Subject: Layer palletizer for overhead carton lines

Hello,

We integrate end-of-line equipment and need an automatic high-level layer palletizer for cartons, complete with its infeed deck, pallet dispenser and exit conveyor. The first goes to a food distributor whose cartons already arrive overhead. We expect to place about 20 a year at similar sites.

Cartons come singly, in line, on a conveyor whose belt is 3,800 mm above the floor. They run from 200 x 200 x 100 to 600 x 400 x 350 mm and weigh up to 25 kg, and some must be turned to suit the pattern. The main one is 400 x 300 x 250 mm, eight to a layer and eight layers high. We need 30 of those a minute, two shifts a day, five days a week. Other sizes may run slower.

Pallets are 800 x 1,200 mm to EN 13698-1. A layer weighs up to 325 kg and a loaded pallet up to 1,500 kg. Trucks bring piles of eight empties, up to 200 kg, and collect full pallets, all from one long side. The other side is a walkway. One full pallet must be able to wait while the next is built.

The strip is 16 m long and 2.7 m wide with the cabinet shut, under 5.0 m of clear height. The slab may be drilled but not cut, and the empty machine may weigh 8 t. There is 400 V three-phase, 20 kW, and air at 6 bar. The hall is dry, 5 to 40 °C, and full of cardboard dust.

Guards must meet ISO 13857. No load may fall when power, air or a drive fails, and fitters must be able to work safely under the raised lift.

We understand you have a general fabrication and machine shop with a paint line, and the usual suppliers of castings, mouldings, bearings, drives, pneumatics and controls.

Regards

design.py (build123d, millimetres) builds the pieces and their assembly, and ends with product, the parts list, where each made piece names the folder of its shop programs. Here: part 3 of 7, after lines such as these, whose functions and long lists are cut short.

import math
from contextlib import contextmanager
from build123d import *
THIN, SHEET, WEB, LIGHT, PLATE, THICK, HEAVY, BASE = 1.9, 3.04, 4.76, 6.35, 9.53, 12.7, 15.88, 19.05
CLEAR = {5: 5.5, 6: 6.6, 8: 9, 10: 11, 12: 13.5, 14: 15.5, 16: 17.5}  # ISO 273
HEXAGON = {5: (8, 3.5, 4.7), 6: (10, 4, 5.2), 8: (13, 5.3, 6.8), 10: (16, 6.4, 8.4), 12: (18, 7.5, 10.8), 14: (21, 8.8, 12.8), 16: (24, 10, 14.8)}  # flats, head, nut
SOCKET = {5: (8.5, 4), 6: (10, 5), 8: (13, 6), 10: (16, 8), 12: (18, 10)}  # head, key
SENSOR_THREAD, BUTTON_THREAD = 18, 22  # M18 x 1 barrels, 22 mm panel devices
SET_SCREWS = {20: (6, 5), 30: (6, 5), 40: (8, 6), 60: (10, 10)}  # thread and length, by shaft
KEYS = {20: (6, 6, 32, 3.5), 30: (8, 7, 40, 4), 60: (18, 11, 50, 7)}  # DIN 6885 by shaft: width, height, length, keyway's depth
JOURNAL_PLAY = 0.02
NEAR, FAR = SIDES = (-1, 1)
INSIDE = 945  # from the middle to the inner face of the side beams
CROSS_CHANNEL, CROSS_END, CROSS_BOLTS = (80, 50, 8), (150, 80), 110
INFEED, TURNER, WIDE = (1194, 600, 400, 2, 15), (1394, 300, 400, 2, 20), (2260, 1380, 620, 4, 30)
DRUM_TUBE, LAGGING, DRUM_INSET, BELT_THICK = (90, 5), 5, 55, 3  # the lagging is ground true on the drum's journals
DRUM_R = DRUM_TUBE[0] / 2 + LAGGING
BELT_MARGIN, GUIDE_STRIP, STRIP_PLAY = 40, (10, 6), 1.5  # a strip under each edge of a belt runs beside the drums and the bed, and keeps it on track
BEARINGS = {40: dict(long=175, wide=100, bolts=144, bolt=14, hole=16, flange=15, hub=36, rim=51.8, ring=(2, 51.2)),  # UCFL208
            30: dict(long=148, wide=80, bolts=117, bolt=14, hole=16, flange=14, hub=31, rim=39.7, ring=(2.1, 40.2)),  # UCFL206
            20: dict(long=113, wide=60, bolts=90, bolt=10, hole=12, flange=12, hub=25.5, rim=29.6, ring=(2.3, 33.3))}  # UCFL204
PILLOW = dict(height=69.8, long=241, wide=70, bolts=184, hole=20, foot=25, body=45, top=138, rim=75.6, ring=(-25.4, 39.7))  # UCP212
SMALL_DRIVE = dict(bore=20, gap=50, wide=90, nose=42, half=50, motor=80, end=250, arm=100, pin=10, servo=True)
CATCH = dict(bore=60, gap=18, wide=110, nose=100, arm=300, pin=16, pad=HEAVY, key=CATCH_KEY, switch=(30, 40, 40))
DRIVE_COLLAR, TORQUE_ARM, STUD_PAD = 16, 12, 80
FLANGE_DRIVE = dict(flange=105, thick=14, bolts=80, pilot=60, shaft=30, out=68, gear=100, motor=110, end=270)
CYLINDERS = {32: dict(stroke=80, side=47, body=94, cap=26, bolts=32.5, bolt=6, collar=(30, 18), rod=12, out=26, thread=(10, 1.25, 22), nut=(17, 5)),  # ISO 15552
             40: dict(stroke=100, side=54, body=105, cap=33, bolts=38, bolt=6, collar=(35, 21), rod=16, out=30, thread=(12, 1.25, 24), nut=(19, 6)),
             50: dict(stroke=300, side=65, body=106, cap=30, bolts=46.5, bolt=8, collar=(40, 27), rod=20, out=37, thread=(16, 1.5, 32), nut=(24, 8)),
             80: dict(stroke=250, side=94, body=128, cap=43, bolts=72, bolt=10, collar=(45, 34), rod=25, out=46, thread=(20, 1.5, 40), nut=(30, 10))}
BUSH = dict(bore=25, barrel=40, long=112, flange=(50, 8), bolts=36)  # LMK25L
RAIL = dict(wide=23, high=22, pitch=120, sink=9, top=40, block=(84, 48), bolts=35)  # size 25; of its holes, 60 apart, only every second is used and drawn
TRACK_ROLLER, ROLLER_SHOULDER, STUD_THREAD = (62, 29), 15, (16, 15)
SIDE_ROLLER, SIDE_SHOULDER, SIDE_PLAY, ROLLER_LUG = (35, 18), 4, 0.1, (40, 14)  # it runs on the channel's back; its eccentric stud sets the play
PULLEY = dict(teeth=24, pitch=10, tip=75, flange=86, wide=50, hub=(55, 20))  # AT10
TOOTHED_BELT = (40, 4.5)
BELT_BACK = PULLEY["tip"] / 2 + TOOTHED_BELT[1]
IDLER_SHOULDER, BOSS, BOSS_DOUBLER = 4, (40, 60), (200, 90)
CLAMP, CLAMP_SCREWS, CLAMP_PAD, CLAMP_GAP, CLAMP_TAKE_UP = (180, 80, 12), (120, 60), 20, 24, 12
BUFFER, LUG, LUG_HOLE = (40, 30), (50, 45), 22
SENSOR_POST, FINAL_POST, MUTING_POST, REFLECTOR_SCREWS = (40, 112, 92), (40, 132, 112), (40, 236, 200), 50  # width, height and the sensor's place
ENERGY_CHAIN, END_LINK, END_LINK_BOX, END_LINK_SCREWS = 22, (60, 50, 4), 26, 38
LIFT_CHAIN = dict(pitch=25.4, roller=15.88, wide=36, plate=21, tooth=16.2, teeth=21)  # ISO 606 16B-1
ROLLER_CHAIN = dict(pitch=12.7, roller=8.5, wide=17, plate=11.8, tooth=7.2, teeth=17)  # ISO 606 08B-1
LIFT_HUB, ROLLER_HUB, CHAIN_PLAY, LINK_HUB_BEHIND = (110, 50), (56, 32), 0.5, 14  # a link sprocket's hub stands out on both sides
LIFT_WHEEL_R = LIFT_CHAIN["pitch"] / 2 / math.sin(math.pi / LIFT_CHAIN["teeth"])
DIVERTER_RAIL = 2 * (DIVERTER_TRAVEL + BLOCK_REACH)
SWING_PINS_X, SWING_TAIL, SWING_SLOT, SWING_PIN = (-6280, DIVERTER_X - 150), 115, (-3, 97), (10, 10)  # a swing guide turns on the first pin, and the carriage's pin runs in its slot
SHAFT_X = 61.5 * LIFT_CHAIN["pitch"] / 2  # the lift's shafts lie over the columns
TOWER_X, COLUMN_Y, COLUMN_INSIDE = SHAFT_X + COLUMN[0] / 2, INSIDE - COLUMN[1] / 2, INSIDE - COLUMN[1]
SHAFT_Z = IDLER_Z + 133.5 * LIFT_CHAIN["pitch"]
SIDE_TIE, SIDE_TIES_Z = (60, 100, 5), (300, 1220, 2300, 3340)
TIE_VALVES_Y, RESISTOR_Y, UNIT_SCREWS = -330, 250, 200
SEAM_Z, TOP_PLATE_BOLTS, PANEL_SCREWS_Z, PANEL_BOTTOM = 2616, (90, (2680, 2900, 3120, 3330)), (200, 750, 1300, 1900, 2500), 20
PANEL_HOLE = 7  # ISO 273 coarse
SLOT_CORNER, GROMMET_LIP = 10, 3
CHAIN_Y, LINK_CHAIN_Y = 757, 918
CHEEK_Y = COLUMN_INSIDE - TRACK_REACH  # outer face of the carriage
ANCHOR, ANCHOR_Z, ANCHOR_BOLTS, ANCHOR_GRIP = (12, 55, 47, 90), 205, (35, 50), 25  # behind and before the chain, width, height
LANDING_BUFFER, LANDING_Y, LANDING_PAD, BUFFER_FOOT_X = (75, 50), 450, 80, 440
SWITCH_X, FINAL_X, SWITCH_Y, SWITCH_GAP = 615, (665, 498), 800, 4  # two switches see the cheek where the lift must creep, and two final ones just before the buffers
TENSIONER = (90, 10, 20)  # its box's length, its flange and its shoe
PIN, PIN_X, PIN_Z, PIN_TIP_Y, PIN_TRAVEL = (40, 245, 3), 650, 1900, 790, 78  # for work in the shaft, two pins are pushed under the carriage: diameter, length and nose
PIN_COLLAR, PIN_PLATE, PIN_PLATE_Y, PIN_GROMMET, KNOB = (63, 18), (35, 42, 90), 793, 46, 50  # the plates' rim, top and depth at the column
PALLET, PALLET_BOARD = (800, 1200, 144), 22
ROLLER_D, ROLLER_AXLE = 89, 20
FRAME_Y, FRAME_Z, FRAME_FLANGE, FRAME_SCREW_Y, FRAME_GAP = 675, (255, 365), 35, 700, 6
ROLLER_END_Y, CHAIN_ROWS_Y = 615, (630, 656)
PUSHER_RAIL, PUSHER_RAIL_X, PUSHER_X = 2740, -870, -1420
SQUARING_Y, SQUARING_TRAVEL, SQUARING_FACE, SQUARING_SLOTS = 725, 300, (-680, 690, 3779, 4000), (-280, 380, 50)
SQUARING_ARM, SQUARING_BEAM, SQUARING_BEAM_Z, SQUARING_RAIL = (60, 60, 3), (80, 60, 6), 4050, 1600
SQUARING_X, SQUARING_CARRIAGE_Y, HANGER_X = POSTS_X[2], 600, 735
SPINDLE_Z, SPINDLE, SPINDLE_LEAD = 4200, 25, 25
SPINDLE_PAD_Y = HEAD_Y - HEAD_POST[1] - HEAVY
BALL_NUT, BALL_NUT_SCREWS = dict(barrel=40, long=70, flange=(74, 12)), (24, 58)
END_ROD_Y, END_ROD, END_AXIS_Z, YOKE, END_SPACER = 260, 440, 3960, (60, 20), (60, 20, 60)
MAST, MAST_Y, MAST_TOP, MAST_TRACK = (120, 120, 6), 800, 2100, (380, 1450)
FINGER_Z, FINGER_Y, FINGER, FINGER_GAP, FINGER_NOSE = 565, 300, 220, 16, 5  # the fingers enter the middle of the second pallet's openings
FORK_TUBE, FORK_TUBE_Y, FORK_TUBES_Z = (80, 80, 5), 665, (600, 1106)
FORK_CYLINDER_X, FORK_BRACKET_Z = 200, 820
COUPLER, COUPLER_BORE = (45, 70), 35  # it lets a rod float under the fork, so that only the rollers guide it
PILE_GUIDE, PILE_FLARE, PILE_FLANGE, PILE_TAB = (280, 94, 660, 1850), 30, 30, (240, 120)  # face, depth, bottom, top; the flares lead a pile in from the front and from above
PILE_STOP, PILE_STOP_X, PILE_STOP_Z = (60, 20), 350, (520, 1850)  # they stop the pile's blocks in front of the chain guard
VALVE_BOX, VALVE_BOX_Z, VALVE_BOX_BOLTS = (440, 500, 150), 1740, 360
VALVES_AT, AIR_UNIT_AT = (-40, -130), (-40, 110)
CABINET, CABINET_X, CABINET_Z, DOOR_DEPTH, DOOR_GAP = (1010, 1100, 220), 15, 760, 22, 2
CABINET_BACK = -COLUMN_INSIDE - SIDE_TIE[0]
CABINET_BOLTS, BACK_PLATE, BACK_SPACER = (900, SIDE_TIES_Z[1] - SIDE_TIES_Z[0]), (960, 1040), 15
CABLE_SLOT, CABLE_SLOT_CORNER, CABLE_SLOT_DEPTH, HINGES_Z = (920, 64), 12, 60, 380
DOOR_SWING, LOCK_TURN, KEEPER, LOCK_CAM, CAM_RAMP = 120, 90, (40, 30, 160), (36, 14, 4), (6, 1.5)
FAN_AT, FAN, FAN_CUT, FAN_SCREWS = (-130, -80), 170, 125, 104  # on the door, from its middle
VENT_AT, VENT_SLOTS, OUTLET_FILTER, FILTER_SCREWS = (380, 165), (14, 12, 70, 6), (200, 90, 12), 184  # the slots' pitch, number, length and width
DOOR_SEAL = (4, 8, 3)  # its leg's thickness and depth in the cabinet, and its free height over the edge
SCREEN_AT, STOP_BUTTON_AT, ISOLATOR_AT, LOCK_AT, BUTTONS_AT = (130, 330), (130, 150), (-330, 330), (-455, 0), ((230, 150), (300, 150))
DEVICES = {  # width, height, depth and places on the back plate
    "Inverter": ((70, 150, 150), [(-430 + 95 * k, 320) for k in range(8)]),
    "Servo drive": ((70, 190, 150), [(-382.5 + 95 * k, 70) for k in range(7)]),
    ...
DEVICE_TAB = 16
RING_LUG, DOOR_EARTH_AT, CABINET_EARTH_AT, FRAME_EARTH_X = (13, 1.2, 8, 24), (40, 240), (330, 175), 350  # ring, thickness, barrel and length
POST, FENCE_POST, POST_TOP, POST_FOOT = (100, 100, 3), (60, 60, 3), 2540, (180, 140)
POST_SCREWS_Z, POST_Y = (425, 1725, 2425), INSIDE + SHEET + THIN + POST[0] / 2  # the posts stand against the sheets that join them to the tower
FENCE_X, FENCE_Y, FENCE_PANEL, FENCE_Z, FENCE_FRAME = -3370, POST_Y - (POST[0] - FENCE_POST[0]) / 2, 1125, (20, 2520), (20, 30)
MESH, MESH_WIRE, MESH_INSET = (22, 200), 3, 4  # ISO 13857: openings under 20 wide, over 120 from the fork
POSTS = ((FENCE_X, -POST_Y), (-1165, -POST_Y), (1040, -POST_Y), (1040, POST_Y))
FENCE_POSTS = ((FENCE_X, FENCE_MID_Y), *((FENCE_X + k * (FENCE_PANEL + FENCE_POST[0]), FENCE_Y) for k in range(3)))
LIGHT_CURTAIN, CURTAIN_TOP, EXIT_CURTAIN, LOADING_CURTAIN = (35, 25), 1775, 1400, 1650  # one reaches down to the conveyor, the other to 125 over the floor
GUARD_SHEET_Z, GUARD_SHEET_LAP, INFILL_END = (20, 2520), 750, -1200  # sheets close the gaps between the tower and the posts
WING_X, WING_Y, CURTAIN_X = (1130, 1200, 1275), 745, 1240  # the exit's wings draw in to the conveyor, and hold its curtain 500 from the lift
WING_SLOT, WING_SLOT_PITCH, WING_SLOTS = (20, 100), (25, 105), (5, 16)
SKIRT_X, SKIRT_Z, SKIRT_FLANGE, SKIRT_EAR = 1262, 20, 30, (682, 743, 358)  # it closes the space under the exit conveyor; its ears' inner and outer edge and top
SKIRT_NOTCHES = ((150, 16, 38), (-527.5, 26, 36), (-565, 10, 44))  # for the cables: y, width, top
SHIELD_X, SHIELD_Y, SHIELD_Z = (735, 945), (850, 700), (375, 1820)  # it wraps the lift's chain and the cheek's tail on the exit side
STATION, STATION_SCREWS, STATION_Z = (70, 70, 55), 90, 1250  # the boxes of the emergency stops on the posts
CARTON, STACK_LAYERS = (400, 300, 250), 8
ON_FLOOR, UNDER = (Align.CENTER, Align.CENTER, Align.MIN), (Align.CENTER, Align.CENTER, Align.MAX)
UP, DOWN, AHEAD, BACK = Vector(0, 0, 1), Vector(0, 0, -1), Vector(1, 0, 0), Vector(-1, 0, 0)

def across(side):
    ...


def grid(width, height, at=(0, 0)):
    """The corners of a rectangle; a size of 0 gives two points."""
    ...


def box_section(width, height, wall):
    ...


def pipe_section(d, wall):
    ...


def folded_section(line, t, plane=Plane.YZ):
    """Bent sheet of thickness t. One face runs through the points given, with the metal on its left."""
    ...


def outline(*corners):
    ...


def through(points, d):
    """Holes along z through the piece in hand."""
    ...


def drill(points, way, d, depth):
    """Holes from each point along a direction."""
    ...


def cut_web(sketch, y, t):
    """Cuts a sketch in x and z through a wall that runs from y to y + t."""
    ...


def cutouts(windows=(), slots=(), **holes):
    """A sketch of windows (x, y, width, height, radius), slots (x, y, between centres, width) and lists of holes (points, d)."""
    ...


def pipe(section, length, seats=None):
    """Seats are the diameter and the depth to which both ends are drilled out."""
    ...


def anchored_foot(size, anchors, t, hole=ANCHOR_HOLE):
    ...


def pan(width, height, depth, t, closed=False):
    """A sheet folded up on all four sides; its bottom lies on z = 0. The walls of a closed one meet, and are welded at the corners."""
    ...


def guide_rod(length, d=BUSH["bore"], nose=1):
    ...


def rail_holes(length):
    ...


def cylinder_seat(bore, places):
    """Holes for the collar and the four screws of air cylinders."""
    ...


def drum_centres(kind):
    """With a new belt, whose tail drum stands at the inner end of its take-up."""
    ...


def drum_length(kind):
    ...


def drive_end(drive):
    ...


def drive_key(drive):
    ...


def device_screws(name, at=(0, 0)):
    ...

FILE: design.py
def make_fork_lift_plate():
    with BuildPart() as plate:
        with Locations((0, FORK_TUBE_Y + FORK_TUBE[0] / 2 - MAST_Y)):
            Box(2 * FORK_CYLINDER_X + 160, MAST_Y + 45 - FORK_TUBE_Y - FORK_TUBE[0] / 2, BASE, align=(Align.CENTER, Align.MIN, Align.CENTER))
        through(grid(2 * FORK_CYLINDER_X, 0), CYLINDERS[80]["thread"][0])
    return plate.part


def make_pile_guide():
    """Its flanges lie on the cheek, at x = 0."""
    (width, depth, low, high), (tab_width, tab) = PILE_GUIDE, PILE_TAB
    flare, top = math.radians(PILE_FLARE), (high - low) / 2
    root = width / 2 + (depth - SHEET) / math.tan(flare)
    half = [(-SHEET, root + PILE_FLANGE), (-SHEET, root), (-depth, width / 2)]
    with BuildPart() as guide:
        extrude(folded_section([*half, *[(x, -y) for x, y in half[::-1]]], SHEET, Plane.XY), amount=top, both=True)
        extrude(folded_section([(tab * math.sin(flare) - depth, top + 20 + tab * math.cos(flare)), (-depth, top + 20), (-depth, top)], SHEET, Plane.XZ), amount=tab_width / 2, both=True)
    return guide.part


def make_pile_stop():
    with BuildPart() as bar:
        Box(*PILE_STOP, PILE_STOP_Z[1] - PILE_STOP_Z[0])
    return bar.part


def make_finger_yoke():
    with BuildPart() as yoke:
        Box(2 * FINGER_Y + 60, *YOKE)
        cylinder_seat(40, [(0, 0)])
        through(grid(2 * FINGER_Y, 0), CLEAR[10])
    return yoke.part


def make_finger():
    return guide_rod(FINGER, nose=FINGER_NOSE)


def make_valve_box():
    with BuildPart() as box:
        add(pan(*VALVE_BOX, SHEET))
        through(grid(0, VALVE_BOX_BOLTS, ((VALVE_BOX[0] - MAST[1]) / 2, 0)), CLEAR[8])
        through([*grid(UNIT_SCREWS, 0, VALVES_AT), *grid(UNIT_SCREWS, 0, AIR_UNIT_AT)], 6)
    return box.part


# ======================================================================================== cabinet and guards
def make_cabinet():
    (width, height, _), (pitch, count, *slot) = CABINET, VENT_SLOTS
    with BuildPart() as cabinet:
        add(pan(*CABINET, THIN, closed=True))
        through(grid(*CABINET_BOLTS), CLEAR[8])
        for y in (-height / 2, height / 2 - THIN):
            cut_web(cutouts([(0, CABLE_SLOT_DEPTH, *CABLE_SLOT, CABLE_SLOT_CORNER)]), y, THIN)
        drill([(CABINET_EARTH_AT[0], -height / 2, CABINET_EARTH_AT[1])], across(FAR), CLEAR[6], THIN)
        with BuildSketch(Plane.YZ.offset(-width / 2)):  # the air leaves here, through a filter
            with Locations(VENT_AT):
                with GridLocations(pitch, 1, count, 1):
                    SlotOverall(*slot, rotation=90)
                with Locations(*grid(FILTER_SCREWS, 0)):
                    Circle(CLEAR[6] / 2)
        extrude(amount=THIN, mode=Mode.SUBTRACT)
    return cabinet.part

def make_cabinet_door():
    """Its outer face lies on z = 0, its rim toward -z."""
    with BuildPart() as door:
        add(pan(CABINET[0], CABINET[1], DOOR_DEPTH, THIN, closed=True), rotation=(180, 0, 0))
        through([SCREEN_AT, STOP_BUTTON_AT, ISOLATOR_AT, LOCK_AT, *BUTTONS_AT], BUTTON_THREAD + 0.5)
        through([FAN_AT], FAN_CUT)
        through([*grid(FAN_SCREWS, FAN_SCREWS, FAN_AT), DOOR_EARTH_AT], CLEAR[6])
    return door.part


def make_lock_keeper():
    """It is welded to the cabinet's wall along x = 0. The lock's nut bears on its front, and the cam on its back."""
    reach, width, seam = KEEPER
    with BuildPart() as keeper:
        extrude(outline((0, width / 2), (0, width / 2 - seam), (reach / 4, width / 2 - seam), (reach, -width / 2), (reach, width / 2)), amount=SHEET, dir=DOWN)
    return keeper.part


def make_back_plate():
    with BuildPart() as plate:
        Box(*BACK_PLATE, SHEET)
        through(grid(*CABINET_BOLTS), CLEAR[8])
        through([p for name, (_, places) in DEVICES.items() for at in places for p in device_screws(name, at)], 5)
    return plate.part


def guard_post(section, station=False):
    """Tapped on all four faces, for fence panels, sheets and light curtains."""
    middle = (POST_TOP + PLATE) / 2
    with BuildPart() as post:
        extrude(box_section(*section), amount=(POST_TOP - PLATE) / 2, both=True)
        for way in (AHEAD, across(FAR)):
            drill([way * (-section[0] / 2) + UP * (z - middle) for z in POST_SCREWS_Z], way, 6, section[0])
        if station:
            drill([(-section[0] / 2, y, z) for y, z in grid(0, STATION_SCREWS, (0, STATION_Z - middle))], AHEAD, 6, section[0])
    return post.part


def make_guard_post():
    return guard_post(POST, station=True)


def make_fence_post():
    return guard_post(FENCE_POST)


def make_post_foot():
    return anchored_foot(*POST_FOOT, PLATE, CLEAR[12])


def post_cap(section):
    with BuildPart() as cap:
        with BuildSketch():
            RectangleRounded(section[0], section[1], 2 * section[2])
        extrude(amount=SHEET / 2, both=True)
    return cap.part


def make_guard_post_cap():
    return post_cap(POST)


def make_fence_post_cap():
    return post_cap(FENCE_POST)


GUARD_SHEET_SCREWS_Z = [z for z in PANEL_SCREWS_Z if z < GUARD_SHEET_Z[1]]


def make_infill_sheet():
    """It has holes for the post on either side."""
    low, high = GUARD_SHEET_Z
    with BuildPart() as sheet:
        extrude(outline((INFILL_END, low), (-GUARD_SHEET_LAP, low), (-GUARD_SHEET_LAP, high), (INFILL_END, high)), amount=THIN / 2, both=True)
        through([*((-SHAFT_X, z) for z in GUARD_SHEET_SCREWS_Z), *((x, z) for x in (POSTS[1][0], FENCE_POSTS[-1][0]) for z in POST_SCREWS_Z)], PANEL_HOLE)
    return sheet.part


def make_exit_wing():
    """Its holes are mirrored about its middle, z = 0, so that it serves both sides."""
    (low, high), wall = GUARD_SHEET_Z, INSIDE + SHEET
    holes = [*((SHAFT_X, z) for z in GUARD_SHEET_SCREWS_Z), *((x, z) for x in (POSTS[2][0], CURTAIN_X) for z in POST_SCREWS_Z)]
    with BuildPart() as wing:
        extrude(folded_section([(GUARD_SHEET_LAP, wall), (WING_X[0], wall), (WING_X[1], WING_Y), (WING_X[2], WING_Y)], THIN, Plane.XY), amount=(high - low) / 2, both=True)
        with BuildSketch(Plane.XZ.offset(-wall)):
            with Locations(((TOWER_X + POSTS[2][0] - POST[0] / 2) / 2, 0)):
                with GridLocations(*WING_SLOT_PITCH, *WING_SLOTS):
                    RectangleRounded(*WING_SLOT, 3)
        extrude(amount=-THIN, mode=Mode.SUBTRACT)
        drill([(x, WING_Y if x == CURTAIN_X else wall, s * (z - (low + high) / 2)) for x, z in holes for s in SIDES], across(FAR), PANEL_HOLE, THIN)
    return wing.part


def make_exit_skirt():
    """It hangs under the exit conveyor's frames, with an ear beside each. Its web lies on x = 0, its lower edge on z = 0."""
    height, (start, end, top) = FRAME_Z[0] - SKIRT_Z, SKIRT_EAR
    with BuildPart() as skirt:
        extrude(folded_section([(SKIRT_FLANGE, height), (0, height), (0, 0)], SHEET, Plane.XZ), amount=start - 12, both=True)
        with BuildSketch(Plane.YZ):
            for s in SIDES:
                for inner, level in ((start - 20, height - 12), (start, top - SKIRT_Z)):
                    with Locations((s * (inner + end) / 2, level / 2)):
                        Rectangle(end - inner, level)
        extrude(amount=SHEET)
        with BuildSketch(Plane.YZ):
            for y, width, notch_top in SKIRT_NOTCHES:
                with Locations((y, 0)):
                    Rectangle(width, 2 * (notch_top - SKIRT_Z))
        extrude(amount=SHEET, mode=Mode.SUBTRACT)
    return skirt.part


def make_chain_shield():
    """It is welded to the column along x = 0, y = 0."""
    (back, reach), depth = (x - TOWER_X for x in SHIELD_X), SHIELD_Y[1] - SHIELD_Y[0]
    with BuildPart() as shield:
        extrude(folded_section([(0, 0), (reach, 0), (reach, depth), (back, depth)], THIN, Plane.XY), amount=(SHIELD_Z[1] - SHIELD_Z[0]) / 2, both=True)
    return shield.part


# ======================================================================================== bought: fasteners
def hex_bolt(d, length):
    flats, head, _ = HEXAGON[d]
    with BuildPart() as bolt:
        with BuildSketch():
            RegularPolygon(flats / 2, 6, major_radius=False)
        extrude(amount=head)
        Cylinder(d / 2, length, align=UNDER)
    return bolt.part


def hex_nut(d):
    flats, _, height = HEXAGON[d]
    with BuildPart() as nut:
        with BuildSketch():
            RegularPolygon(flats / 2, 6, major_radius=False)
            Circle(d / 2, mode=Mode.SUBTRACT)
        extrude(amount=height)
    return nut.part


def key_socket(flats, top, depth):
    with BuildSketch(Plane.XY.offset(top)) as hexagon:
        RegularPolygon(flats / 2, 6, major_radius=False)
    extrude(hexagon.sketch, amount=-depth, mode=Mode.SUBTRACT)


def socket_screw(d, length):
    head, key = SOCKET[d]
    with BuildPart() as screw:
        Cylinder(head / 2, d, align=ON_FLOOR)
        Cylinder(d / 2, length, align=UNDER)
        key_socket(key, d, d * 0.55)
    return screw.part


def make_panel_screw():
    """ISO 7380 M6 x 12."""
    with BuildPart() as screw:
        with BuildSketch(Plane.XZ):
            with BuildLine():
                Polyline((2.4, 3.3), (0, 3.3), (0, -12), (3, -12), (3, 0), (5.25, 0), (5.25, 0.8))
                RadiusArc((2.4, 3.3), (5.25, 0.8), 5.6)
            make_face()
        revolve(axis=Axis.Z)
        key_socket(4, 3.3, 2)
    return screw.part


def make_shoulder_screw():
    """ISO 7379 10 x 10, M8; its shoulder stands on z = 0."""
    d, length = SWING_PIN
    with BuildPart() as screw:
        with BuildSketch(Plane.XZ):
            add(outline((0, -13), (4, -13), (4, -2.8), (3.125, -2.8), (3.125, 0), (d / 2, 0), (d / 2, length), (8, length), (8, length + 7), (0, length + 7)))
        revolve(axis=Axis.Z)
        key_socket(5, length + 7, 4)
    return screw.part


def set_screw(shaft):
    d, length = SET_SCREWS[shaft]
    with BuildPart() as screw:
        Cylinder(d / 2, length, align=UNDER)
        key_socket(d / 2, 0, d / 3)
    return screw.part


def parallel_key(shaft, length):
    """DIN 6885 A, as it lies in a shaft along z."""
    width, height, _, depth = KEYS[shaft]
    with BuildPart() as key:
        with BuildSketch(Plane.XZ.offset(depth - shaft / 2)):
            SlotOverall(length, width, rotation=90)
        extrude(amount=-height)
    return key.part


def make_spacer():
    with BuildPart() as spacer:
        extrude(pipe_section(18, 4.75), amount=BACK_SPACER)
    return spacer.part


def rubber_buffer(size, stud):
    with BuildPart() as buffer:
        Cylinder(size[0] / 2, size[1], align=ON_FLOOR)
        fillet(buffer.edges().sort_by(Axis.Z)[-1], 3)
        Cylinder(stud[0] / 2, stud[1], align=UNDER)
    return buffer.part


def make_buffer():
    return rubber_buffer(BUFFER, (10, 12))


def make_landing_buffer():
    return rubber_buffer(LANDING_BUFFER, (12, 18))


def make_pin_collar():
    """DIN 705 A."""
    with BuildPart() as collar:
        Cylinder(PIN_COLLAR[0] / 2, PIN_COLLAR[1])
        hub_bore(PIN[0], PIN_COLLAR[0], 0, keyed=False)
    return collar.part


def make_knob():
    with BuildPart() as knob:
        with Locations((0, 0, 0.4 * KNOB)):
            Sphere(KNOB / 2)
        split(bisect_by=Plane.XY)
        Cylinder(5, 16, align=UNDER)
    return knob.part


def make_pin_grommet():
    """It sits in a panel that lies about z = 0, and grips the locking pin, so that this stays where it is set."""
    with BuildPart() as grommet:
        Cylinder(PIN_GROMMET / 2 + GROMMET_LIP, SHEET + 2 * GROMMET_LIP)
        extrude(pipe_section(2 * PIN_GROMMET, PIN_GROMMET / 2), amount=SHEET / 2, both=True, mode=Mode.SUBTRACT)
        Hole(PIN[0] / 2 - 0.4)
    return grommet.part


# ======================================================================================== bought: bearings and guides
def hub_bore(shaft, rim, screw_z, keyed=True):
    """The bore along z, its keyway toward +y and its set screw's hole toward +x."""
    Hole(shaft / 2, 500)
    if keyed:
        width, height, _, depth = KEYS[shaft]
        Box(width, shaft / 2 + height - depth + 0.3, 1000, align=(Align.CENTER, Align.MIN, Align.CENTER), mode=Mode.SUBTRACT)
    drill([(0, 0, screw_z)], AHEAD, SET_SCREWS[shaft][0], rim / 2 + 1)


def ring_screw_z(size):
    return size["ring"][1] - (8 if size["rim"] > 50 else 4.5)


def bearing_ring(shaft, size):
    """The inner ring and, about its middle, the track of its balls."""
    low, high = size["ring"]
    with BuildPart() as ring:
        with Locations((0, 0, low)):
            Cylinder(size["rim"] / 2, high - low, align=ON_FLOOR)
        with Locations((0, 0, ball_track_z(size))):
            Cylinder(size["rim"] / 2 + 4, 10)
        hub_bore(shaft, size["rim"], ring_screw_z(size), keyed=False)
    return ring.part


def ball_track_z(size):
    return 0 if size is PILLOW else size["hub"] / 2


def ring_seat(size):
    Hole(size["rim"] / 2 + 0.05)
    with Locations((0, 0, ball_track_z(size))):
        Cylinder(size["rim"] / 2 + 4.05, 10.1, mode=Mode.SUBTRACT)


def flange_bearing(shaft):
    """An oval flanged unit on z = 0, with its bolts along y."""
    size = BEARINGS[shaft]
    ear, r = (size["long"] - size["bolts"]) / 2, size["wide"] / 2
    slope = math.asin((r - ear) / (size["bolts"] / 2))
    side = [(r * math.cos(slope), r * math.sin(slope)), (ear * math.cos(slope), size["bolts"] / 2 + ear * math.sin(slope))]
    with BuildPart() as housing:
        with BuildSketch():
            for s in SIDES:
                add(outline(*[(x, s * y) for x, y in side[::s]], *[(-x, s * y) for x, y in side[::-s]]))
            with Locations(*grid(0, size["bolts"])):
                Circle(ear)
        extrude(amount=size["flange"])
        Cylinder(r, size["hub"], align=ON_FLOOR)
        through(grid(0, size["bolts"]), size["hole"])
        ring_seat(size)
    return housing.part


def make_pillow_block():
    """Its axis lies along z, and it stands toward -y."""
    with BuildPart() as housing:
        Cylinder(PILLOW["top"] - PILLOW["height"], PILLOW["body"])
        Box(2 * (PILLOW["top"] - PILLOW["height"]), PILLOW["height"], PILLOW["body"], align=(Align.CENTER, Align.MAX, Align.CENTER))
        with BuildSketch(Plane.XZ.offset(PILLOW["height"])):
            RectangleRounded(PILLOW["long"], PILLOW["wide"], 12)
            with Locations(*grid(PILLOW["bolts"], 0)):
                Circle(PILLOW["hole"] / 2, mode=Mode.SUBTRACT)
        extrude(amount=-PILLOW["foot"])
        ring_seat(PILLOW)
    return housing.part


def make_guide_bush():
    """Its flange lies on z = 0, and its barrel goes down through the wall."""
    side, thick = BUSH["flange"]
    with BuildPart() as bush:
        with BuildSketch():
            RectangleRounded(side, side, 5)
        extrude(amount=thick)
        Cylinder(BUSH["barrel"] / 2, BUSH["long"] - thick, align=UNDER)
        Hole(BUSH["bore"] / 2 + 0.03)
        through(grid(BUSH["bolts"], BUSH["bolts"]), CLEAR[5])
    return bush.part


def rail_section(play=0):
    half, top = RAIL["wide"] / 2 + play, RAIL["high"] + play
    side = [(half, 0), (half, 8), (half - 3, 11), (half - 3, 14), (half, 17), (half, top)]
    return Plane.YZ * outline(*side, *[(-y, z) for y, z in side[::-1]])


def profile_rail(length):
    """It runs along x on z = 0."""
    with BuildPart() as rail:
        extrude(rail_section(), amount=length / 2, both=True)
        through([(x, 0) for x in rail_holes(length)], 7)
        drill([(x, 0, RAIL["high"]) for x in rail_holes(length)], DOWN, 11, RAIL["sink"])
    return rail.part


def make_rail_block():
    with BuildPart() as block:
        with Locations((0, 0, RAIL["top"])):
            Box(*RAIL["block"], RAIL["top"] - 5.5, align=UNDER)
        chamfer(block.edges().filter_by(Axis.X).group_by(Axis.Z)[0], 3)
        extrude(rail_section(0.05), amount=RAIL["block"][0], both=True, mode=Mode.SUBTRACT)
        drill([(x, y, RAIL["top"]) for x, y in grid(RAIL["bolts"], RAIL["bolts"])], DOWN, 6, 10)
    return block.part


def stud_pin(shoulder, width, play=0):
    """The pin of a wheel on a stud, with the ring that keeps the wheel on."""
    with BuildPart() as pin:
        with Locations((0, 0, shoulder + width / 2)):
            Cylinder(10 + play, width + 2 * play)
            Cylinder(14 + play, 6 + 2 * play)
    return pin.part


def wheel_stud(shoulder, width):
    """Its seat lies on z = 0, and its thread points to -z."""
    with BuildPart() as stud:
        Cylinder(STUD_THREAD[0] / 2, STUD_THREAD[1], align=UNDER)
        Cylinder(14, shoulder - 0.5, align=ON_FLOOR)
        Cylinder(10, shoulder, align=ON_FLOOR)
        add(stud_pin(shoulder, width))
        key_socket(8, shoulder + width, 5)
    return stud.part


def plain_wheel(size, shoulder):
    with BuildPart() as wheel:
        with Locations((0, 0, shoulder)):
            Cylinder(size[0] / 2, size[1], align=ON_FLOOR)
        chamfer(wheel.edges().filter_by(GeomType.CIRCLE), 1)
        add(stud_pin(shoulder, size[1], 0.05), mode=Mode.SUBTRACT)
    return wheel.part


def make_track_roller():
    return plain_wheel(TRACK_ROLLER, ROLLER_SHOULDER)


def make_side_roller():
    return plain_wheel(SIDE_ROLLER, SIDE_SHOULDER)


# ======================================================================================== bought: belts and chains
def band(centres, inner, outer):
    """An endless band round two wheels that lie on the x axis."""
    with BuildSketch() as sketch:
        SlotCenterToCenter(centres, 2 * outer)
        SlotCenterToCenter(centres, 2 * inner, mode=Mode.SUBTRACT)
    return sketch.sketch


def flat_belt(kind):
    # Its ends are laced together round the drums, so that it is changed in place; the lacing and the taper of the strips are left out
    with BuildPart() as belt:
        extrude(band(drum_centres(kind), DRUM_R, DRUM_R + BELT_THICK), amount=kind[1] / 2, both=True)
        for s in SIDES:
            extrude(Pos(0, 0, s * kind[1] / 2) * band(drum_centres(kind), DRUM_R - GUIDE_STRIP[1], DRUM_R), amount=-s * GUIDE_STRIP[0])
    return belt.part


def lagging(kind):
    return pipe((2 * DRUM_R, LAGGING - 0.05), drum_length(kind))


def toothed_belt(centres):
    with BuildPart() as belt:
        extrude(band(centres, PULLEY["tip"] / 2, BELT_BACK), amount=TOOTHED_BELT[0] / 2, both=True)  # drawn endless and without teeth, though both its ends lie in the clamp
    return belt.part


def pulley_rim(start):
    with BuildSketch(Plane.XY.offset(start)) as teeth:
        Circle(PULLEY["tip"] / 2)
        with PolarLocations(PULLEY["tip"] / 2, PULLEY["teeth"], 180 / PULLEY["teeth"]):
            Rectangle(5, 5.5, mode=Mode.SUBTRACT)
    extrude(teeth.sketch, amount=PULLEY["wide"])
    with Locations((0, 0, start + 1.5), (0, 0, start + PULLEY["wide"] - 1.5)):
        Cylinder(PULLEY["flange"] / 2, 3)


def make_drive_pulley():
    with BuildPart() as pulley:
        Cylinder(PULLEY["hub"][0] / 2, PULLEY["hub"][1], align=ON_FLOOR)
        pulley_rim(PULLEY["hub"][1])
        hub_bore(30, PULLEY["hub"][0], PULLEY["hub"][1] / 2)
    return pulley.part


def make_idler_pulley():
    with BuildPart() as pulley:
        pulley_rim(IDLER_SHOULDER)
        add(stud_pin(IDLER_SHOULDER, PULLEY["wide"], 0.05), mode=Mode.SUBTRACT)
    return pulley.part


def make_belt_clamp():
    """It lies on z = 0. Each toothed jaw holds one end of the belt; two screws draw the slotted jaw toward the other."""
    (_, width, thick), fixed, drawn = CLAMP, -CLAMP_SCREWS[0] / 2, (CLAMP_SCREWS[0] + CLAMP_TAKE_UP) / 2
    with BuildPart() as clamp:
        Box(*CLAMP, align=ON_FLOOR)
        Box(CLAMP[0], TOOTHED_BELT[0] + 0.4, TOOTHED_BELT[1], align=ON_FLOOR, mode=Mode.SUBTRACT)
        Box(CLAMP_GAP, width, thick, align=ON_FLOOR, mode=Mode.SUBTRACT)
        with Locations(*[(0, y, thick / 2) for _, y in grid(0, CLAMP_SCREWS[1])]):
            Cylinder(3, CLAMP_GAP, rotation=(0, 90, 0))
        slots = [(x, y, CLAMP_TAKE_UP, CLEAR[6]) for x, y in grid(0, CLAMP_SCREWS[1], (drawn, 0))]
        extrude(cutouts(slots=slots, fixed=(grid(0, CLAMP_SCREWS[1], (fixed, 0)), CLEAR[6])), amount=thick, mode=Mode.SUBTRACT)
    return clamp.part


def pitch_radius(chain):
    return chain["pitch"] / 2 / math.sin(math.pi / chain["teeth"])


def sprocket_teeth(chain, start):
    r, seat = pitch_radius(chain), chain["roller"] / 2 + 0.1
    with BuildSketch(Plane.XY.offset(start)) as teeth:
        Circle(r + 0.7 * seat)
        with PolarLocations(r, chain["teeth"]):
            add(outline((-seat, -0.4 * seat), (seat, -1.6 * seat), (seat, 1.6 * seat), (-seat, 0.4 * seat)), mode=Mode.SUBTRACT)
    extrude(teeth.sketch, amount=chain["tooth"])


def sprocket(chain, hub, shaft, behind=0):
    """Its teeth lie on z = 0, its hub over them."""
    with BuildPart() as wheel:
        sprocket_teeth(chain, 0)
        with Locations((0, 0, -behind)):
            Cylinder(hub[0] / 2, hub[1] + behind, align=ON_FLOOR)
        hub_bore(shaft, hub[0], hub[1] - 12)
    return wheel.part


LIFT_IDLER_SHOULDER = COLUMN_INSIDE - HEAVY - CHAIN_Y - LIFT_CHAIN["tooth"] / 2


def make_idler_sprocket():
    with BuildPart() as wheel:
        sprocket_teeth(LIFT_CHAIN, LIFT_IDLER_SHOULDER)
        add(stud_pin(LIFT_IDLER_SHOULDER, LIFT_CHAIN["tooth"], 0.05), mode=Mode.SUBTRACT)
    return wheel.part


def roller_chain(chain, centres):
    r, half, inner = pitch_radius(chain), chain["plate"] / 2, (chain["tooth"] + CHAIN_PLAY) / 2
    plates = band(centres, r - half, r + half)  # the links as two bands, with rollers along the straight runs
    with BuildPart() as loop:
        for s in SIDES:
            extrude(Pos(0, 0, s * inner) * plates, amount=s * (chain["wide"] / 2 - inner))
        with GridLocations(chain["pitch"], 2 * r, int(centres / chain["pitch"]) - 5, 2):
            Cylinder(chain["roller"] / 2, 2 * inner + 1)
    return loop.part


def make_chain_anchor():
    """It lies on the cheek, at z = 0; the chain runs along y through its jaw."""
    behind, before, width, height = ANCHOR  # the chain's ends are pinned to two threaded eyes in it, which set its tension and level the carriage; drawn as a plain jaw
    with BuildPart() as anchor:
        with Locations((-behind, 0)):
            Box(behind + before, height, width, align=(Align.MIN, Align.CENTER, Align.MIN))
        with Locations((LIFT_CHAIN["plate"] / 2, 0, CHAIN_Y - CHEEK_Y)):
            Box(2 * behind, height, LIFT_CHAIN["wide"], align=(Align.MAX, Align.CENTER, Align.CENTER), mode=Mode.SUBTRACT)
        with Locations(*[(x, y, width) for x, y in grid(0, ANCHOR_BOLTS[1], (ANCHOR_BOLTS[0], 0))]):
            CounterBoreHole(CLEAR[12] / 2, 10, width - ANCHOR_GRIP)
    return anchor.part


def make_chain_tensioner():
    """Its flange lies on the plate at z = 0; a spring presses its shoe toward +y, and a switch opens if the shoe runs out."""
    (length, flange, shoe), plate = TENSIONER, COLUMN_INSIDE + SIDE_TIE[0] + HEAVY
    top, reach = SHAFT_Z - LIFT_WHEEL_R - LIFT_CHAIN["plate"] / 2 - SIDE_TIES_Z[-1], LINK_CHAIN_Y + LIFT_CHAIN["wide"] / 2 + 2 - plate
    with BuildPart() as tensioner:
        Box(*CROSS_END, flange, align=ON_FLOOR)
        with Locations((0, -CROSS_END[1] / 2)):
            Box(length - 2 * shoe, top - shoe / 2 + CROSS_END[1] / 2, reach, align=(Align.CENTER, Align.MIN, Align.MIN))
        extrude(Pos(0, 0, reach) * outline((-length / 2, top - shoe), (length / 2, top - shoe), (length / 2 - shoe, top), (shoe - length / 2, top)), amount=-LIFT_CHAIN["wide"] - 4)
        through(grid(CROSS_BOLTS, 0), CLEAR[12])
    return tensioner.part


def make_end_link():
    """The end of an energy chain: its foot lies on z = 0, and the cable runs along x."""
    with BuildPart() as link:
        Box(*END_LINK, align=ON_FLOOR)
        Box(END_LINK[0], END_LINK_BOX, END_LINK_BOX, align=ON_FLOOR)
        drill([(-END_LINK[0] / 2, 0, END_LINK_BOX / 2)], AHEAD, 12, END_LINK[0])
        through(grid(0, END_LINK_SCREWS), CLEAR[5])
    return link.part


def make_pallet_roller():
    """It lies along z, with its two sprockets at the +z end."""
    r, axle, start, end = ROLLER_D / 2, ROLLER_AXLE / 2 + 0.05, 8 - FRAME_Y, FRAME_Y - 8
    with BuildPart() as roller:
        with BuildSketch(Plane.XZ):
            add(outline((0, start), (r, start), (r, ROLLER_END_Y), (24, ROLLER_END_Y), (24, end), (0, end)))
        revolve(axis=Axis.Z)
        for y in CHAIN_ROWS_Y:
            sprocket_teeth(ROLLER_CHAIN, y - ROLLER_CHAIN["tooth"] / 2)
        Hole(axle)
        drill([(0, 0, start + 20)], UP, ROLLER_D - 6, ROLLER_END_Y - start - 40)
    return roller.part


def make_roller_axle():
    with BuildPart() as axle:
        Cylinder(ROLLER_AXLE / 2, 2 * FRAME_Y)
        for s in SIDES:
            with Locations((0, 0, s * (FRAME_Y - 3.95))):
                Cylinder(ROLLER_AXLE / 2 + 4, 7.9)
            drill([(0, 0, s * FRAME_Y)], UP * -s, 10, 22)
    return axle.part


NUT_SEAT_Y = SQUARING_CARRIAGE_Y - THICK / 2
SPINDLE_SHOULDER_Y = SPINDLE_PAD_Y - drive_end(SMALL_DRIVE)


def make_spindle():
    """It lies along z, with a stop collar at each end of each nut's way and its keyway at the +z end."""
    width, _, length, depth = KEYS[20]
    flange = BALL_NUT["flange"][1]
    with BuildPart() as spindle:
        Cylinder(SPINDLE / 2, 2 * SPINDLE_SHOULDER_Y)
        Cylinder((20 - JOURNAL_PLAY) / 2, 2 * (SPINDLE_PAD_Y - 2))
        with Locations(*[(0, 0, s * z) for s in SIDES for z in (NUT_SEAT_Y + BALL_NUT["long"] - flange + 5, NUT_SEAT_Y - flange - SQUARING_TRAVEL - 5)]):
            Cylinder(18, 10)
        with BuildSketch(Plane.XZ.offset(-10)):
            with Locations((0, SPINDLE_PAD_Y - drive_key(SMALL_DRIVE))):
                SlotOverall(length, width, rotation=90)
        extrude(amount=depth, mode=Mode.SUBTRACT)
    return spindle.part


def make_ball_nut():
    """Its flange lies under z = 0."""
    d, thick = BALL_NUT["flange"]
    with BuildPart() as nut:
        Cylinder(d / 2, thick, align=UNDER)
        Cylinder(BALL_NUT["barrel"] / 2, BALL_NUT["long"] - thick, align=ON_FLOOR)
        Hole(SPINDLE / 2 + 0.05)
        through(grid(*BALL_NUT_SCREWS), CLEAR[6])
    return nut.part


# ======================================================================================== bought: motors and cylinders
def motor_body(plane, d, length, servo):
    """A motor along the plane's z, with its terminal box toward the plane's y."""
    with BuildSketch(plane) as frame:
        if servo:
            RectangleRounded(d, d, d / 8)
        else:
            Circle(d * 0.42)
            with PolarLocations(d * 0.43, 20):
                Rectangle(d * 0.12, d * 0.04)
    extrude(frame.sketch, amount=length * 0.7)
    with Locations(plane):
        with Locations((0, 0, length * 0.7)):  # over the fan, the brake and the encoder
            Cylinder(d * (0.44 if servo else 0.5), length * 0.3, align=ON_FLOOR)
        with Locations((0, d * 0.3, length * 0.1)):
            Box(d * (0.3 if servo else 0.55), d * 0.48, length * 0.35, align=(Align.CENTER, Align.MIN, Align.MIN))


def terminal(plane, d, length):
    """Where the cable enters that box; it leaves along the plane's z."""
    return plane.from_local_coords((0, d * 0.65, length * 0.45))


def motor_of(size):
    """The plane, diameter and length of a gearmotor's motor."""
    if size is FLANGE_DRIVE:
        return Plane((0, 0, -size["gear"]), x_dir=AHEAD, z_dir=DOWN), size["motor"], size["end"] - size["gear"]
    start = size["half"] * 1.4
    return Plane((start, 0, drive_key(size)), x_dir=DOWN, z_dir=AHEAD), size["motor"], size["end"] - start


def output_sleeve(size, play=0):
    r = size["bore"] * 0.75
    with BuildPart() as sleeve:
        with Locations((0, 0, size["gap"] - play)):
            Cylinder(r + play, size["wide"] + DRIVE_COLLAR + 2 * play, align=ON_FLOOR)
        with Locations((0, 0, drive_key(size))):  # the output gear
            Cylinder(size["nose"] - 8 + play, size["wide"] / 4 + 2 * play)
    return sleeve.part


def torque_arm(size):
    """It points toward +y, and ends in a rubber bush."""
    boss = size["pin"] * 1.4
    extrude(Pos(0, 0, size["gap"]) * outline((-size["nose"] / 2, 0), (size["nose"] / 2, 0), (boss, size["arm"]), (-boss, size["arm"])), amount=TORQUE_ARM)
    with Locations((0, size["arm"], size["gap"] + TORQUE_ARM)):
        Cylinder(boss, size["gap"] + TORQUE_ARM - size.get("pad", 0), align=UNDER)
    through([(0, size["arm"])], CLEAR[size["pin"]])


def gearmotor(size):
    """A bevel gearmotor with a hollow shaft along z. The wall lies on z = 0, and the motor toward +x."""
    plane, d, length = motor_of(size)
    with BuildPart() as housing:
        with BuildSketch(Plane.XY.offset(size["gap"])):
            with Locations((-size["nose"], 0)):
                RectangleRounded(size["nose"] + plane.origin.X, 2 * size["half"], size["half"] / 4, align=(Align.MIN, Align.CENTER))
        extrude(amount=size["wide"])
        motor_body(plane, d, length, size["servo"])
        torque_arm(size)
        add(output_sleeve(size, 0.05), mode=Mode.SUBTRACT)
    return housing.part


CATCH_LEAD = (-CATCH["nose"] - CATCH["switch"][0] / 2, CATCH["switch"][1] / 2, drive_key(CATCH))


def make_safety_catch():
    """Its pawls fly out and stop the shaft at one and a half times the lift's speed. The wall lies on z = 0."""
    with BuildPart() as housing:
        with Locations((0, 0, CATCH["gap"])):
            Cylinder(CATCH["nose"], CATCH["wide"], align=ON_FLOOR)
        with Locations((5 - CATCH["nose"], 0, drive_key(CATCH))):
            Box(*CATCH["switch"], align=(Align.MAX, Align.CENTER, Align.CENTER))
        torque_arm(CATCH)
        add(output_sleeve(CATCH, 0.05), mode=Mode.SUBTRACT)
    return housing.part


def make_safety_catch_output():
    return gearmotor_output(CATCH)


def gearmotor_output(size):
    with BuildPart() as output:
        add(output_sleeve(size))
        hub_bore(size["bore"], size["bore"] * 1.5, drive_end(size) - DRIVE_COLLAR / 2)
    return output.part


def flange_shaft(play=0):
    with BuildPart() as shaft:
        with Locations((0, 0, -60 - play)):
            Cylinder((FLANGE_DRIVE["shaft"] - JOURNAL_PLAY) / 2 + play, FLANGE_DRIVE["out"] + 60, align=ON_FLOOR)
        with Locations((0, 0, -40)):  # the output gear
            Cylinder(38 + play, 20 + 2 * play)
    return shaft.part


def flange_gearmotor(servo):
    """An in-line gearmotor whose flange lies under z = 0; its terminal box looks toward -y."""
    size = FLANGE_DRIVE
    with BuildPart() as housing:
        with BuildSketch():
            RectangleRounded(size["flange"], size["flange"], 10)
        extrude(amount=-size["thick"])
        Cylinder(size["gear"] / 2, size["gear"], align=UNDER)
        Cylinder(size["pilot"] / 2, 3, align=ON_FLOOR)
        motor_body(*motor_of(size), servo)
        drill([(x, y, 0) for x, y in grid(size["bolts"], size["bolts"])], DOWN, 8, size["thick"])
        add(flange_shaft(0.05), mode=Mode.SUBTRACT)
    return housing.part


def flange_output():
    with BuildPart() as output:
        add(flange_shaft())
        with Locations((0, 0, FLANGE_DRIVE["out"] - 25)):
            add(parallel_key(FLANGE_DRIVE["shaft"], KEYS[FLANGE_DRIVE["shaft"]][2]))
    return output.part


def cylinder_ports(bore):
    """The mouths of the front and the rear fitting, and the plug of the two end switches between them; they look toward +y."""
    size = CYLINDERS[bore]
    length = size["body"] + size["stroke"]
    return [(0, size["side"] / 2 + 14, z) for z in (-size["cap"] / 2, size["cap"] / 2 - length, -length / 2)]


def air_cylinder(bore):
    """ISO 15552. Its front face lies on z = 0."""
    size = CYLINDERS[bore]
    side, cap, length = size["side"], size["cap"], size["body"] + size["stroke"]
    with BuildPart() as barrel:
        with BuildSketch():
            RectangleRounded(side - 3, side - 3, side / 5)
        extrude(amount=-length)
        with BuildSketch(Plane.XY, Plane.XY.offset(cap - length)):
            RectangleRounded(side, side, 4)
        extrude(amount=-cap)
        Cylinder(size["collar"][0] / 2, size["collar"][1], align=ON_FLOOR)
        with Locations(*[Location(Plane(port, z_dir=across(FAR))) for port in cylinder_ports(bore)]):
            Cylinder(7, 16, align=UNDER)
        with Locations(*[(0, side / 2, s * size["stroke"] / 2 - length / 2) for s in SIDES]):  # the end switches
            Box(6, 6, 25)
        drill([(0, 0, -cap)], DOWN, bore, length - 2 * cap)
        drill([(0, 0, -cap)], UP, size["rod"] + 0.1, cap + size["collar"][1])
        drill([(x, y, 0) for x, y in grid(size["bolts"], size["bolts"])], DOWN, size["bolt"], 16)
    return barrel.part


def piston_rod(bore):
    """As it stands when drawn in, with its jam nut."""
    size = CYLINDERS[bore]
    front = -size["cap"] - size["stroke"]
    with BuildPart() as rod:
        with Locations((0, 0, front)):
            Cylinder(bore / 2 - 0.05, size["body"] - 2 * size["cap"], align=UNDER)
            Cylinder(size["rod"] / 2, size["out"] - front, align=ON_FLOOR)
        with Locations((0, 0, size["out"])):
            Cylinder(size["thread"][0] / 2, size["thread"][2], align=ON_FLOOR)
        with BuildSketch(Plane.XY.offset(size["out"])):
            RegularPolygon(size["nut"][0] / 2, 6, major_radius=False)
        extrude(amount=size["nut"][1])
    return rod.part


def make_rod_coupler():
    """It stands on a rod's jam nut, at z = 0. Its stud floats in it, but is drawn as one with it"""
    (d, _, length), (flats, nut) = CYLINDERS[80]["thread"], CYLINDERS[80]["nut"]
    with BuildPart() as coupler:
        Cylinder(COUPLER[0] / 2, COUPLER[1], align=ON_FLOOR)
        with BuildSketch(Plane.XY.offset(COUPLER[1])):
            RegularPolygon(flats / 2, 6, major_radius=False)
        extrude(amount=nut)
        with Locations((0, 0, COUPLER[1])):
            Cylinder(d / 2, length, align=ON_FLOOR)
        drill([(0, 0, 0)], UP, d, COUPLER_BORE)
    return coupler.part


# ======================================================================================== bought: air, sensors and controls
UNIT_BASE, VALVE_PITCH, VALVE_TOP, AIR_UNIT_TOP, RESISTOR_TOP = (230, 70, 8), 30, 70, 100, 190
SENSOR_TAIL, PHOTOCELL_REACH, SWITCH_REACH = 34, 12, SWITCH_Y + LIGHT / 2 - CHEEK_Y - SWITCH_GAP
SENSOR_REACH = {"Photocell": PHOTOCELL_REACH, "Muting sensor": PHOTOCELL_REACH, "Pin switch": PHOTOCELL_REACH, "Proximity switch": SWITCH_REACH, "Final limit switch": SWITCH_REACH}
REFLECTOR = (40, 64, 8)


def unit_base():
    Box(*UNIT_BASE, align=ON_FLOOR)
    through(grid(UNIT_SCREWS, 0), CLEAR[6])


def make_valve_island():
    with BuildPart() as island:
        unit_base()
        with GridLocations(VALVE_PITCH, 1, 5, 1):  # the supply plate, three valves and the bus node
            Box(VALVE_PITCH - 2, UNIT_BASE[1], VALVE_TOP, align=ON_FLOOR)
    return island.part


def make_air_unit():
    with BuildPart() as unit:
        unit_base()
        Box(160, 60, AIR_UNIT_TOP, align=ON_FLOOR)
        with Locations(Plane((0, 0, AIR_UNIT_TOP / 2 + 10), x_dir=AHEAD, z_dir=across(FAR))):
            with Locations((-50, 0), (0, 0)):  # the filter's bowl and the regulator
                Cylinder(21, 150)
    return unit.part


def make_brake_resistor():
    with BuildPart() as resistor:
        unit_base()
        Box(160, 30, RESISTOR_TOP, align=ON_FLOOR)
        with GridLocations(19, 1, 9, 1):
            Box(6, UNIT_BASE[1], RESISTOR_TOP, align=ON_FLOOR)
    return resistor.part


def barrel_sensor(reach):
    """Its lock nut lies on z = 0, and it looks toward -z."""
    with BuildPart() as sensor:
        Cylinder(SENSOR_THREAD / 2, reach, align=UNDER)
        with BuildSketch():
            RegularPolygon(12, 6, major_radius=False)
        extrude(amount=4)
        Cylinder(8, 20, align=ON_FLOOR)
        Cylinder(6, SENSOR_TAIL, align=ON_FLOOR)
    return sensor.part


def make_reflector():
    with BuildPart() as reflector:
        with BuildSketch():
            RectangleRounded(*REFLECTOR[:2], 4)
        extrude(amount=REFLECTOR[2])
        through(grid(0, REFLECTOR_SCREWS), CLEAR[5])
    return reflector.part


def curtain_screws(length):
    return [(0, z - CURTAIN_TOP + length / 2) for z in POST_SCREWS_Z[:2]]


def light_curtain(length):
    """It lies on z = 0, along y."""
    with BuildPart() as bar:
        Box(LIGHT_CURTAIN[0], length, LIGHT_CURTAIN[1], align=ON_FLOOR)
        fillet(bar.edges().filter_by(Axis.Y).group_by(Axis.Z)[-1], 5)
        through(curtain_screws(length), CLEAR[6])
    return bar.part


def make_stop_box():
    """It lies on z = 0, with a tab at the top and at the bottom; the cables enter from below."""
    with BuildPart() as box:
        with BuildSketch():
            RectangleRounded(*STATION[:2], 6)
        extrude(amount=STATION[2])
        Box(30, STATION_SCREWS + 20, 3, align=ON_FLOOR)
        through(grid(0, STATION_SCREWS), CLEAR[6])
        drill([(0, 0, STATION[2])], DOWN, BUTTON_THREAD, BUTTON_STEM)
    return box.part


def device(name):
    """A unit for the back plate, with a tab at the top and at the bottom."""
    width, height, depth = DEVICES[name][0]
    with BuildPart() as unit:
        Box(width, height, depth, align=ON_FLOOR)
        chamfer(unit.edges().group_by(Axis.Z)[-1], 3)
        Box(min(width, 40), height + 2 * DEVICE_TAB, 3, align=ON_FLOOR)
        through(device_screws(name), CLEAR[5])
    return unit.part


BUTTON_STEM, BLOCK_DEPTH = 14, 32


def door_fitting(*steps):
    """The front of a 22 mm device: round steps (diameter, top) or square ones (width, height, top) over z = 0."""
    with BuildPart() as fitting:
        Cylinder(BUTTON_THREAD / 2, BUTTON_STEM, align=UNDER)
        for *size, top in steps:
            with BuildSketch():
                Circle(size[0] / 2) if len(size) == 1 else RectangleRounded(*size, 3)
            extrude(amount=top)
    return fitting.part


def door_block(width, height):
    """What screws on from behind; it lies under z = 0."""
    with BuildPart() as block:
        Box(width, height, BLOCK_DEPTH, align=UNDER)
        drill([(0, 0, 0)], DOWN, BUTTON_THREAD, BUTTON_STEM)
    return block.part


LOCK_STEM, LOCK_SQUARE = THIN + BLOCK_DEPTH, 8
CAM_SEAT = LOCK_STEM + SHEET + 0.1
LOCK_END, LOCK_THREAD = 0.2 - CAM_SEAT - LOCK_CAM[2], (6, 14)


def lock_barrel(play=0):
    with BuildPart() as barrel:
        with Locations((0, 0, 5)):
            Cylinder(6 + play, CAM_SEAT + 5, align=UNDER)
        Cylinder(8 + play, 4 + 2 * play)
    return barrel.part


def make_door_lock():
    with BuildPart() as housing:
        Cylinder(14, 5, align=ON_FLOOR)
        Cylinder(BUTTON_THREAD / 2, LOCK_STEM, align=UNDER)
        add(lock_barrel(0.05), mode=Mode.SUBTRACT)
    return housing.part


def make_lock_spindle():
    """The key goes onto its front square, the cam onto its rear one."""
    with BuildPart() as spindle:
        with Locations((0, 0, LOCK_END)):
            Box(LOCK_SQUARE, LOCK_SQUARE, 12 - LOCK_END, align=ON_FLOOR)
        add(lock_barrel())
        drill([(0, 0, LOCK_END)], UP, *LOCK_THREAD)
    return spindle.part


def make_lock_nut():
    with BuildPart() as nut:
        Cylinder(15, BLOCK_DEPTH, align=UNDER)
        Box(27, 40, BLOCK_DEPTH, align=UNDER, mode=Mode.INTERSECT)
        Hole(BUTTON_THREAD / 2)
    return nut.part

def make_lock_cam():
    """It lies under z = 0, and points to -x. The ramps on its tongue draw the door onto its seal."""
    (reach, width, thick), (run, rise) = LOCK_CAM, CAM_RAMP
    with BuildPart() as cam:
        with BuildSketch():
            with Locations((-reach / 2, 0)):
                SlotCenterToCenter(reach, width)
            Rectangle(LOCK_SQUARE + 0.1, LOCK_SQUARE + 0.1, mode=Mode.SUBTRACT)
        extrude(amount=-thick)
        with BuildSketch(Plane.YZ.offset(-width / 4)):
            Polygon((width / 2 - run, 0), (width / 2, -rise), (width / 2, 0), align=None)
            mirror(about=Plane.YZ)
        extrude(amount=-reach - width / 2, mode=Mode.SUBTRACT)
    return cam.part


def slot_grommet(length, width, corner, wall):
    """It grips the edge of a cable slot in a wall that lies about z = 0."""
    def slot(more):
        return cutouts([(0, 0, length + 2 * more, width + 2 * more, corner + more)])
    with BuildPart() as grommet:
        extrude(slot(GROMMET_LIP), amount=wall / 2 + GROMMET_LIP, both=True)
        extrude(slot(GROMMET_LIP + 1) - slot(0), amount=wall / 2, both=True, mode=Mode.SUBTRACT)
        extrude(slot(-GROMMET_LIP), amount=wall + GROMMET_LIP, both=True, mode=Mode.SUBTRACT)
    return grommet.part


def entry_place(way):
    return Vector(CABINET_X, CABINET_BACK - CABLE_SLOT_DEPTH, CABINET_Z) + way * (CABINET[1] - THIN) / 2


def entry_seal(way):
    """It closes the slot in the cabinet's roof or floor, and is pierced for each cable, which it grips."""
    (length, width), centre = CABLE_SLOT, entry_place(way)
    with BuildPart() as seal:
        add(slot_grommet(length, width, CABLE_SLOT_CORNER, THIN))
        extrude(cutouts([(0, 0, length, width, CABLE_SLOT_CORNER)]), amount=THIN / 2 + GROMMET_LIP, both=True)
        for lead_in in CABLES:
            points = [Vector(point) - centre for _, point, _ in lead_in["through"]]
            for a, b in zip(points, points[1:]):
                if a.Z * b.Z < 0 and abs(a.X) < length / 2 and abs(a.Y) < width / 2:
                    through([(a.X, a.Y)], lead_in["d"])
    return seal.part


def make_door_seal():
    """It lies on the cabinet's edge at z = 0; the door's rim presses it by a third."""
    (width, height, _), (leg, depth, free) = CABINET, DOOR_SEAL
    with BuildPart() as seal:
        Box(width, height, free, align=ON_FLOOR)
        Box(width - 2 * THIN, height - 2 * THIN, depth, align=UNDER)
        Box(width - 2 * (THIN + leg), height - 2 * (THIN + leg), 2 * depth, mode=Mode.SUBTRACT)
    return seal.part


def make_outlet_filter():
    """It lies on z = 0. The mat in it is not drawn."""
    pitch, count, length, _ = VENT_SLOTS
    with BuildPart() as frame:
        Box(*OUTLET_FILTER, align=ON_FLOOR)
        with GridLocations(1, length / 7, 1, 7):
            Box(pitch * count, length / 10, OUTLET_FILTER[2], align=ON_FLOOR, mode=Mode.SUBTRACT)
        through(grid(FILTER_SCREWS, 0), 6)
    return frame.part


def make_ring_lug():
    """Its ring lies on z = 0, and its barrel points to -y."""
    ring, thick, barrel, length = RING_LUG
    with BuildPart() as lug:
        with BuildSketch():
            Circle(ring / 2)
            Rectangle(barrel - 2, length, align=(Align.CENTER, Align.MAX))
            Circle(CLEAR[6] / 2, mode=Mode.SUBTRACT)
        extrude(amount=thick)
        with BuildSketch(Plane.XZ.offset(length)):
            with Locations((0, barrel / 2 + 0.2)):
                Circle(barrel / 2)
        extrude(amount=-length / 2)
    return lug.part


def make_filter_fan():
    with BuildPart() as fan:
        Cylinder(FAN / 2, 16, align=ON_FLOOR)
        fillet(fan.edges().sort_by(Axis.Z)[-1], 6)
        Cylinder(FAN_CUT / 2 - 1, 50, align=UNDER)
        extrude(cutouts(slots=[(0, y, 2 * math.sqrt(50 ** 2 - y ** 2), 8) for y in range(-42, 43, 14)]), amount=60, both=True, mode=Mode.SUBTRACT)
        drill([(x, y, 0) for x, y in grid(FAN_SCREWS, FAN_SCREWS)], UP, 6, 12)
    return fan.part


HINGE_D, HINGE_LENGTH = 16, 50


def hinge_half(side):
    """The lower half (-1) has the pin and the stop, the upper one the bore; the leaves lie toward -x."""
    with BuildPart() as half:
        with BuildSketch(Plane.XY.offset(max(side, 0) * 0.1)):
            Circle(HINGE_D / 2)
            with Locations((-HINGE_D / 2, -side * HINGE_D / 2)):
                Rectangle(HINGE_D / 2, HINGE_D, align=(Align.MIN, Align.CENTER))
        extrude(amount=side * HINGE_LENGTH)
        Cylinder(4 + max(side, 0) * 0.1, 25 + side, align=ON_FLOOR, mode=Mode.SUBTRACT if side > 0 else Mode.ADD)
        if side < 0:
            with Locations(Rot(0, 0, DOOR_SWING - 90)):
                Box(HINGE_D, 6, 12, align=(Align.MIN, Align.MIN, Align.MAX))
                with Locations((HINGE_D / 2 + 1, 0)):
                    Box(HINGE_D / 2 - 1, 6, 12, align=Align.MIN)
    return half.part


def fence_panel(width):
    """It lies in x and y, with its lower edge on y = 0 and its mesh toward +z."""
    bar, depth = FENCE_FRAME
    height = FENCE_Z[1] - FENCE_Z[0]
    with BuildPart() as panel:
        with BuildSketch():
            with Locations((0, height / 2)):
                Rectangle(width, height)
                Rectangle(width - 2 * bar, height - 2 * bar, mode=Mode.SUBTRACT)
        extrude(amount=depth / 2, both=True)
        with Locations((0, height / 2, depth / 2 - MESH_INSET)):
            with GridLocations(MESH[0], 1, int((width - 2 * bar) / MESH[0]), 1):
                Box(MESH_WIRE, height, MESH_WIRE, align=ON_FLOOR)
            with GridLocations(1, MESH[1], 1, int(height / MESH[1]) - 1):
                Box(width, MESH_WIRE, MESH_WIRE, align=UNDER)
        for s in SIDES:
            drill([(s * width / 2, z - FENCE_Z[0], 0) for z in POST_SCREWS_Z], BACK * s, CLEAR[6], bar)
    return panel.part


# ======================================================================================== the load
def make_pallet():
    """EN 13698-1, 800 x 1200, with its runners along y."""
    length, width, height = PALLET
    board, narrow, wide = PALLET_BOARD, 100, 145
    with BuildPart() as pallet:
        for x, runner in ((0, wide), *((s * (length - narrow) / 2, narrow) for s in SIDES)):
            with Locations((x, 0, 0)):
                Box(runner, width, board, align=ON_FLOOR)
                with GridLocations(1, (width - wide) / 2, 1, 3):
                    Box(runner, wide, height - board, align=ON_FLOOR)
        with Locations((0, 0, height - board)):
            with GridLocations(1, (width - wide) / 2, 1, 3):
                Box(length, wide, board, align=UNDER)
            for k in range(-2, 3):
                with Locations((k * (length - wide) / 4, 0)):
                    Box(narrow if k % 2 else wide, width, board, align=ON_FLOOR)
    return pallet.part


def cartons(rows, columns):
    """Cartons that stand close together."""
    length, width, height = CARTON
    with BuildPart() as block:
        with GridLocations(length, width, rows, columns):
            with Locations((0, 0, height / 2)):
                Box(length, width, height - 6)
                Box(length - 6, width - 6, height)
    return block.part


# ======================================================================================== bought: the sizes in use
def make_bearing_ring_30():
    return bearing_ring(30, BEARINGS[30])


def make_bearing_ring_40():
    return bearing_ring(40, BEARINGS[40])


def make_bearing_ring_20():
    return bearing_ring(20, BEARINGS[20])


def make_pillow_ring():
    return bearing_ring(60, PILLOW)


def make_flange_bearing_30():
    return flange_bearing(30)


def make_flange_bearing_40():
    return flange_bearing(40)


def make_flange_bearing_20():
    return flange_bearing(20)


def make_diverter_rail():
    return profile_rail(DIVERTER_RAIL)


def make_pusher_rail():
    return profile_rail(PUSHER_RAIL)


def make_squaring_rail():
    return profile_rail(SQUARING_RAIL)


def make_track_roller_stud():
    return wheel_stud(ROLLER_SHOULDER, TRACK_ROLLER[1])


def make_side_roller_stud():
    return wheel_stud(SIDE_SHOULDER, SIDE_ROLLER[1])  # its eccentric collar is drawn concentric


def make_idler_pulley_stud():
    return wheel_stud(IDLER_SHOULDER, PULLEY["wide"])


def make_idler_sprocket_stud():
    return wheel_stud(LIFT_IDLER_SHOULDER, LIFT_CHAIN["tooth"])


def make_infeed_belt():
    return flat_belt(INFEED)


def make_turner_belt():
    return flat_belt(TURNER)


def make_wide_belt():
    return flat_belt(WIDE)


def make_infeed_lagging():
    return lagging(INFEED)


def make_turner_lagging():
    return lagging(TURNER)


def make_wide_lagging():
    return lagging(WIDE)
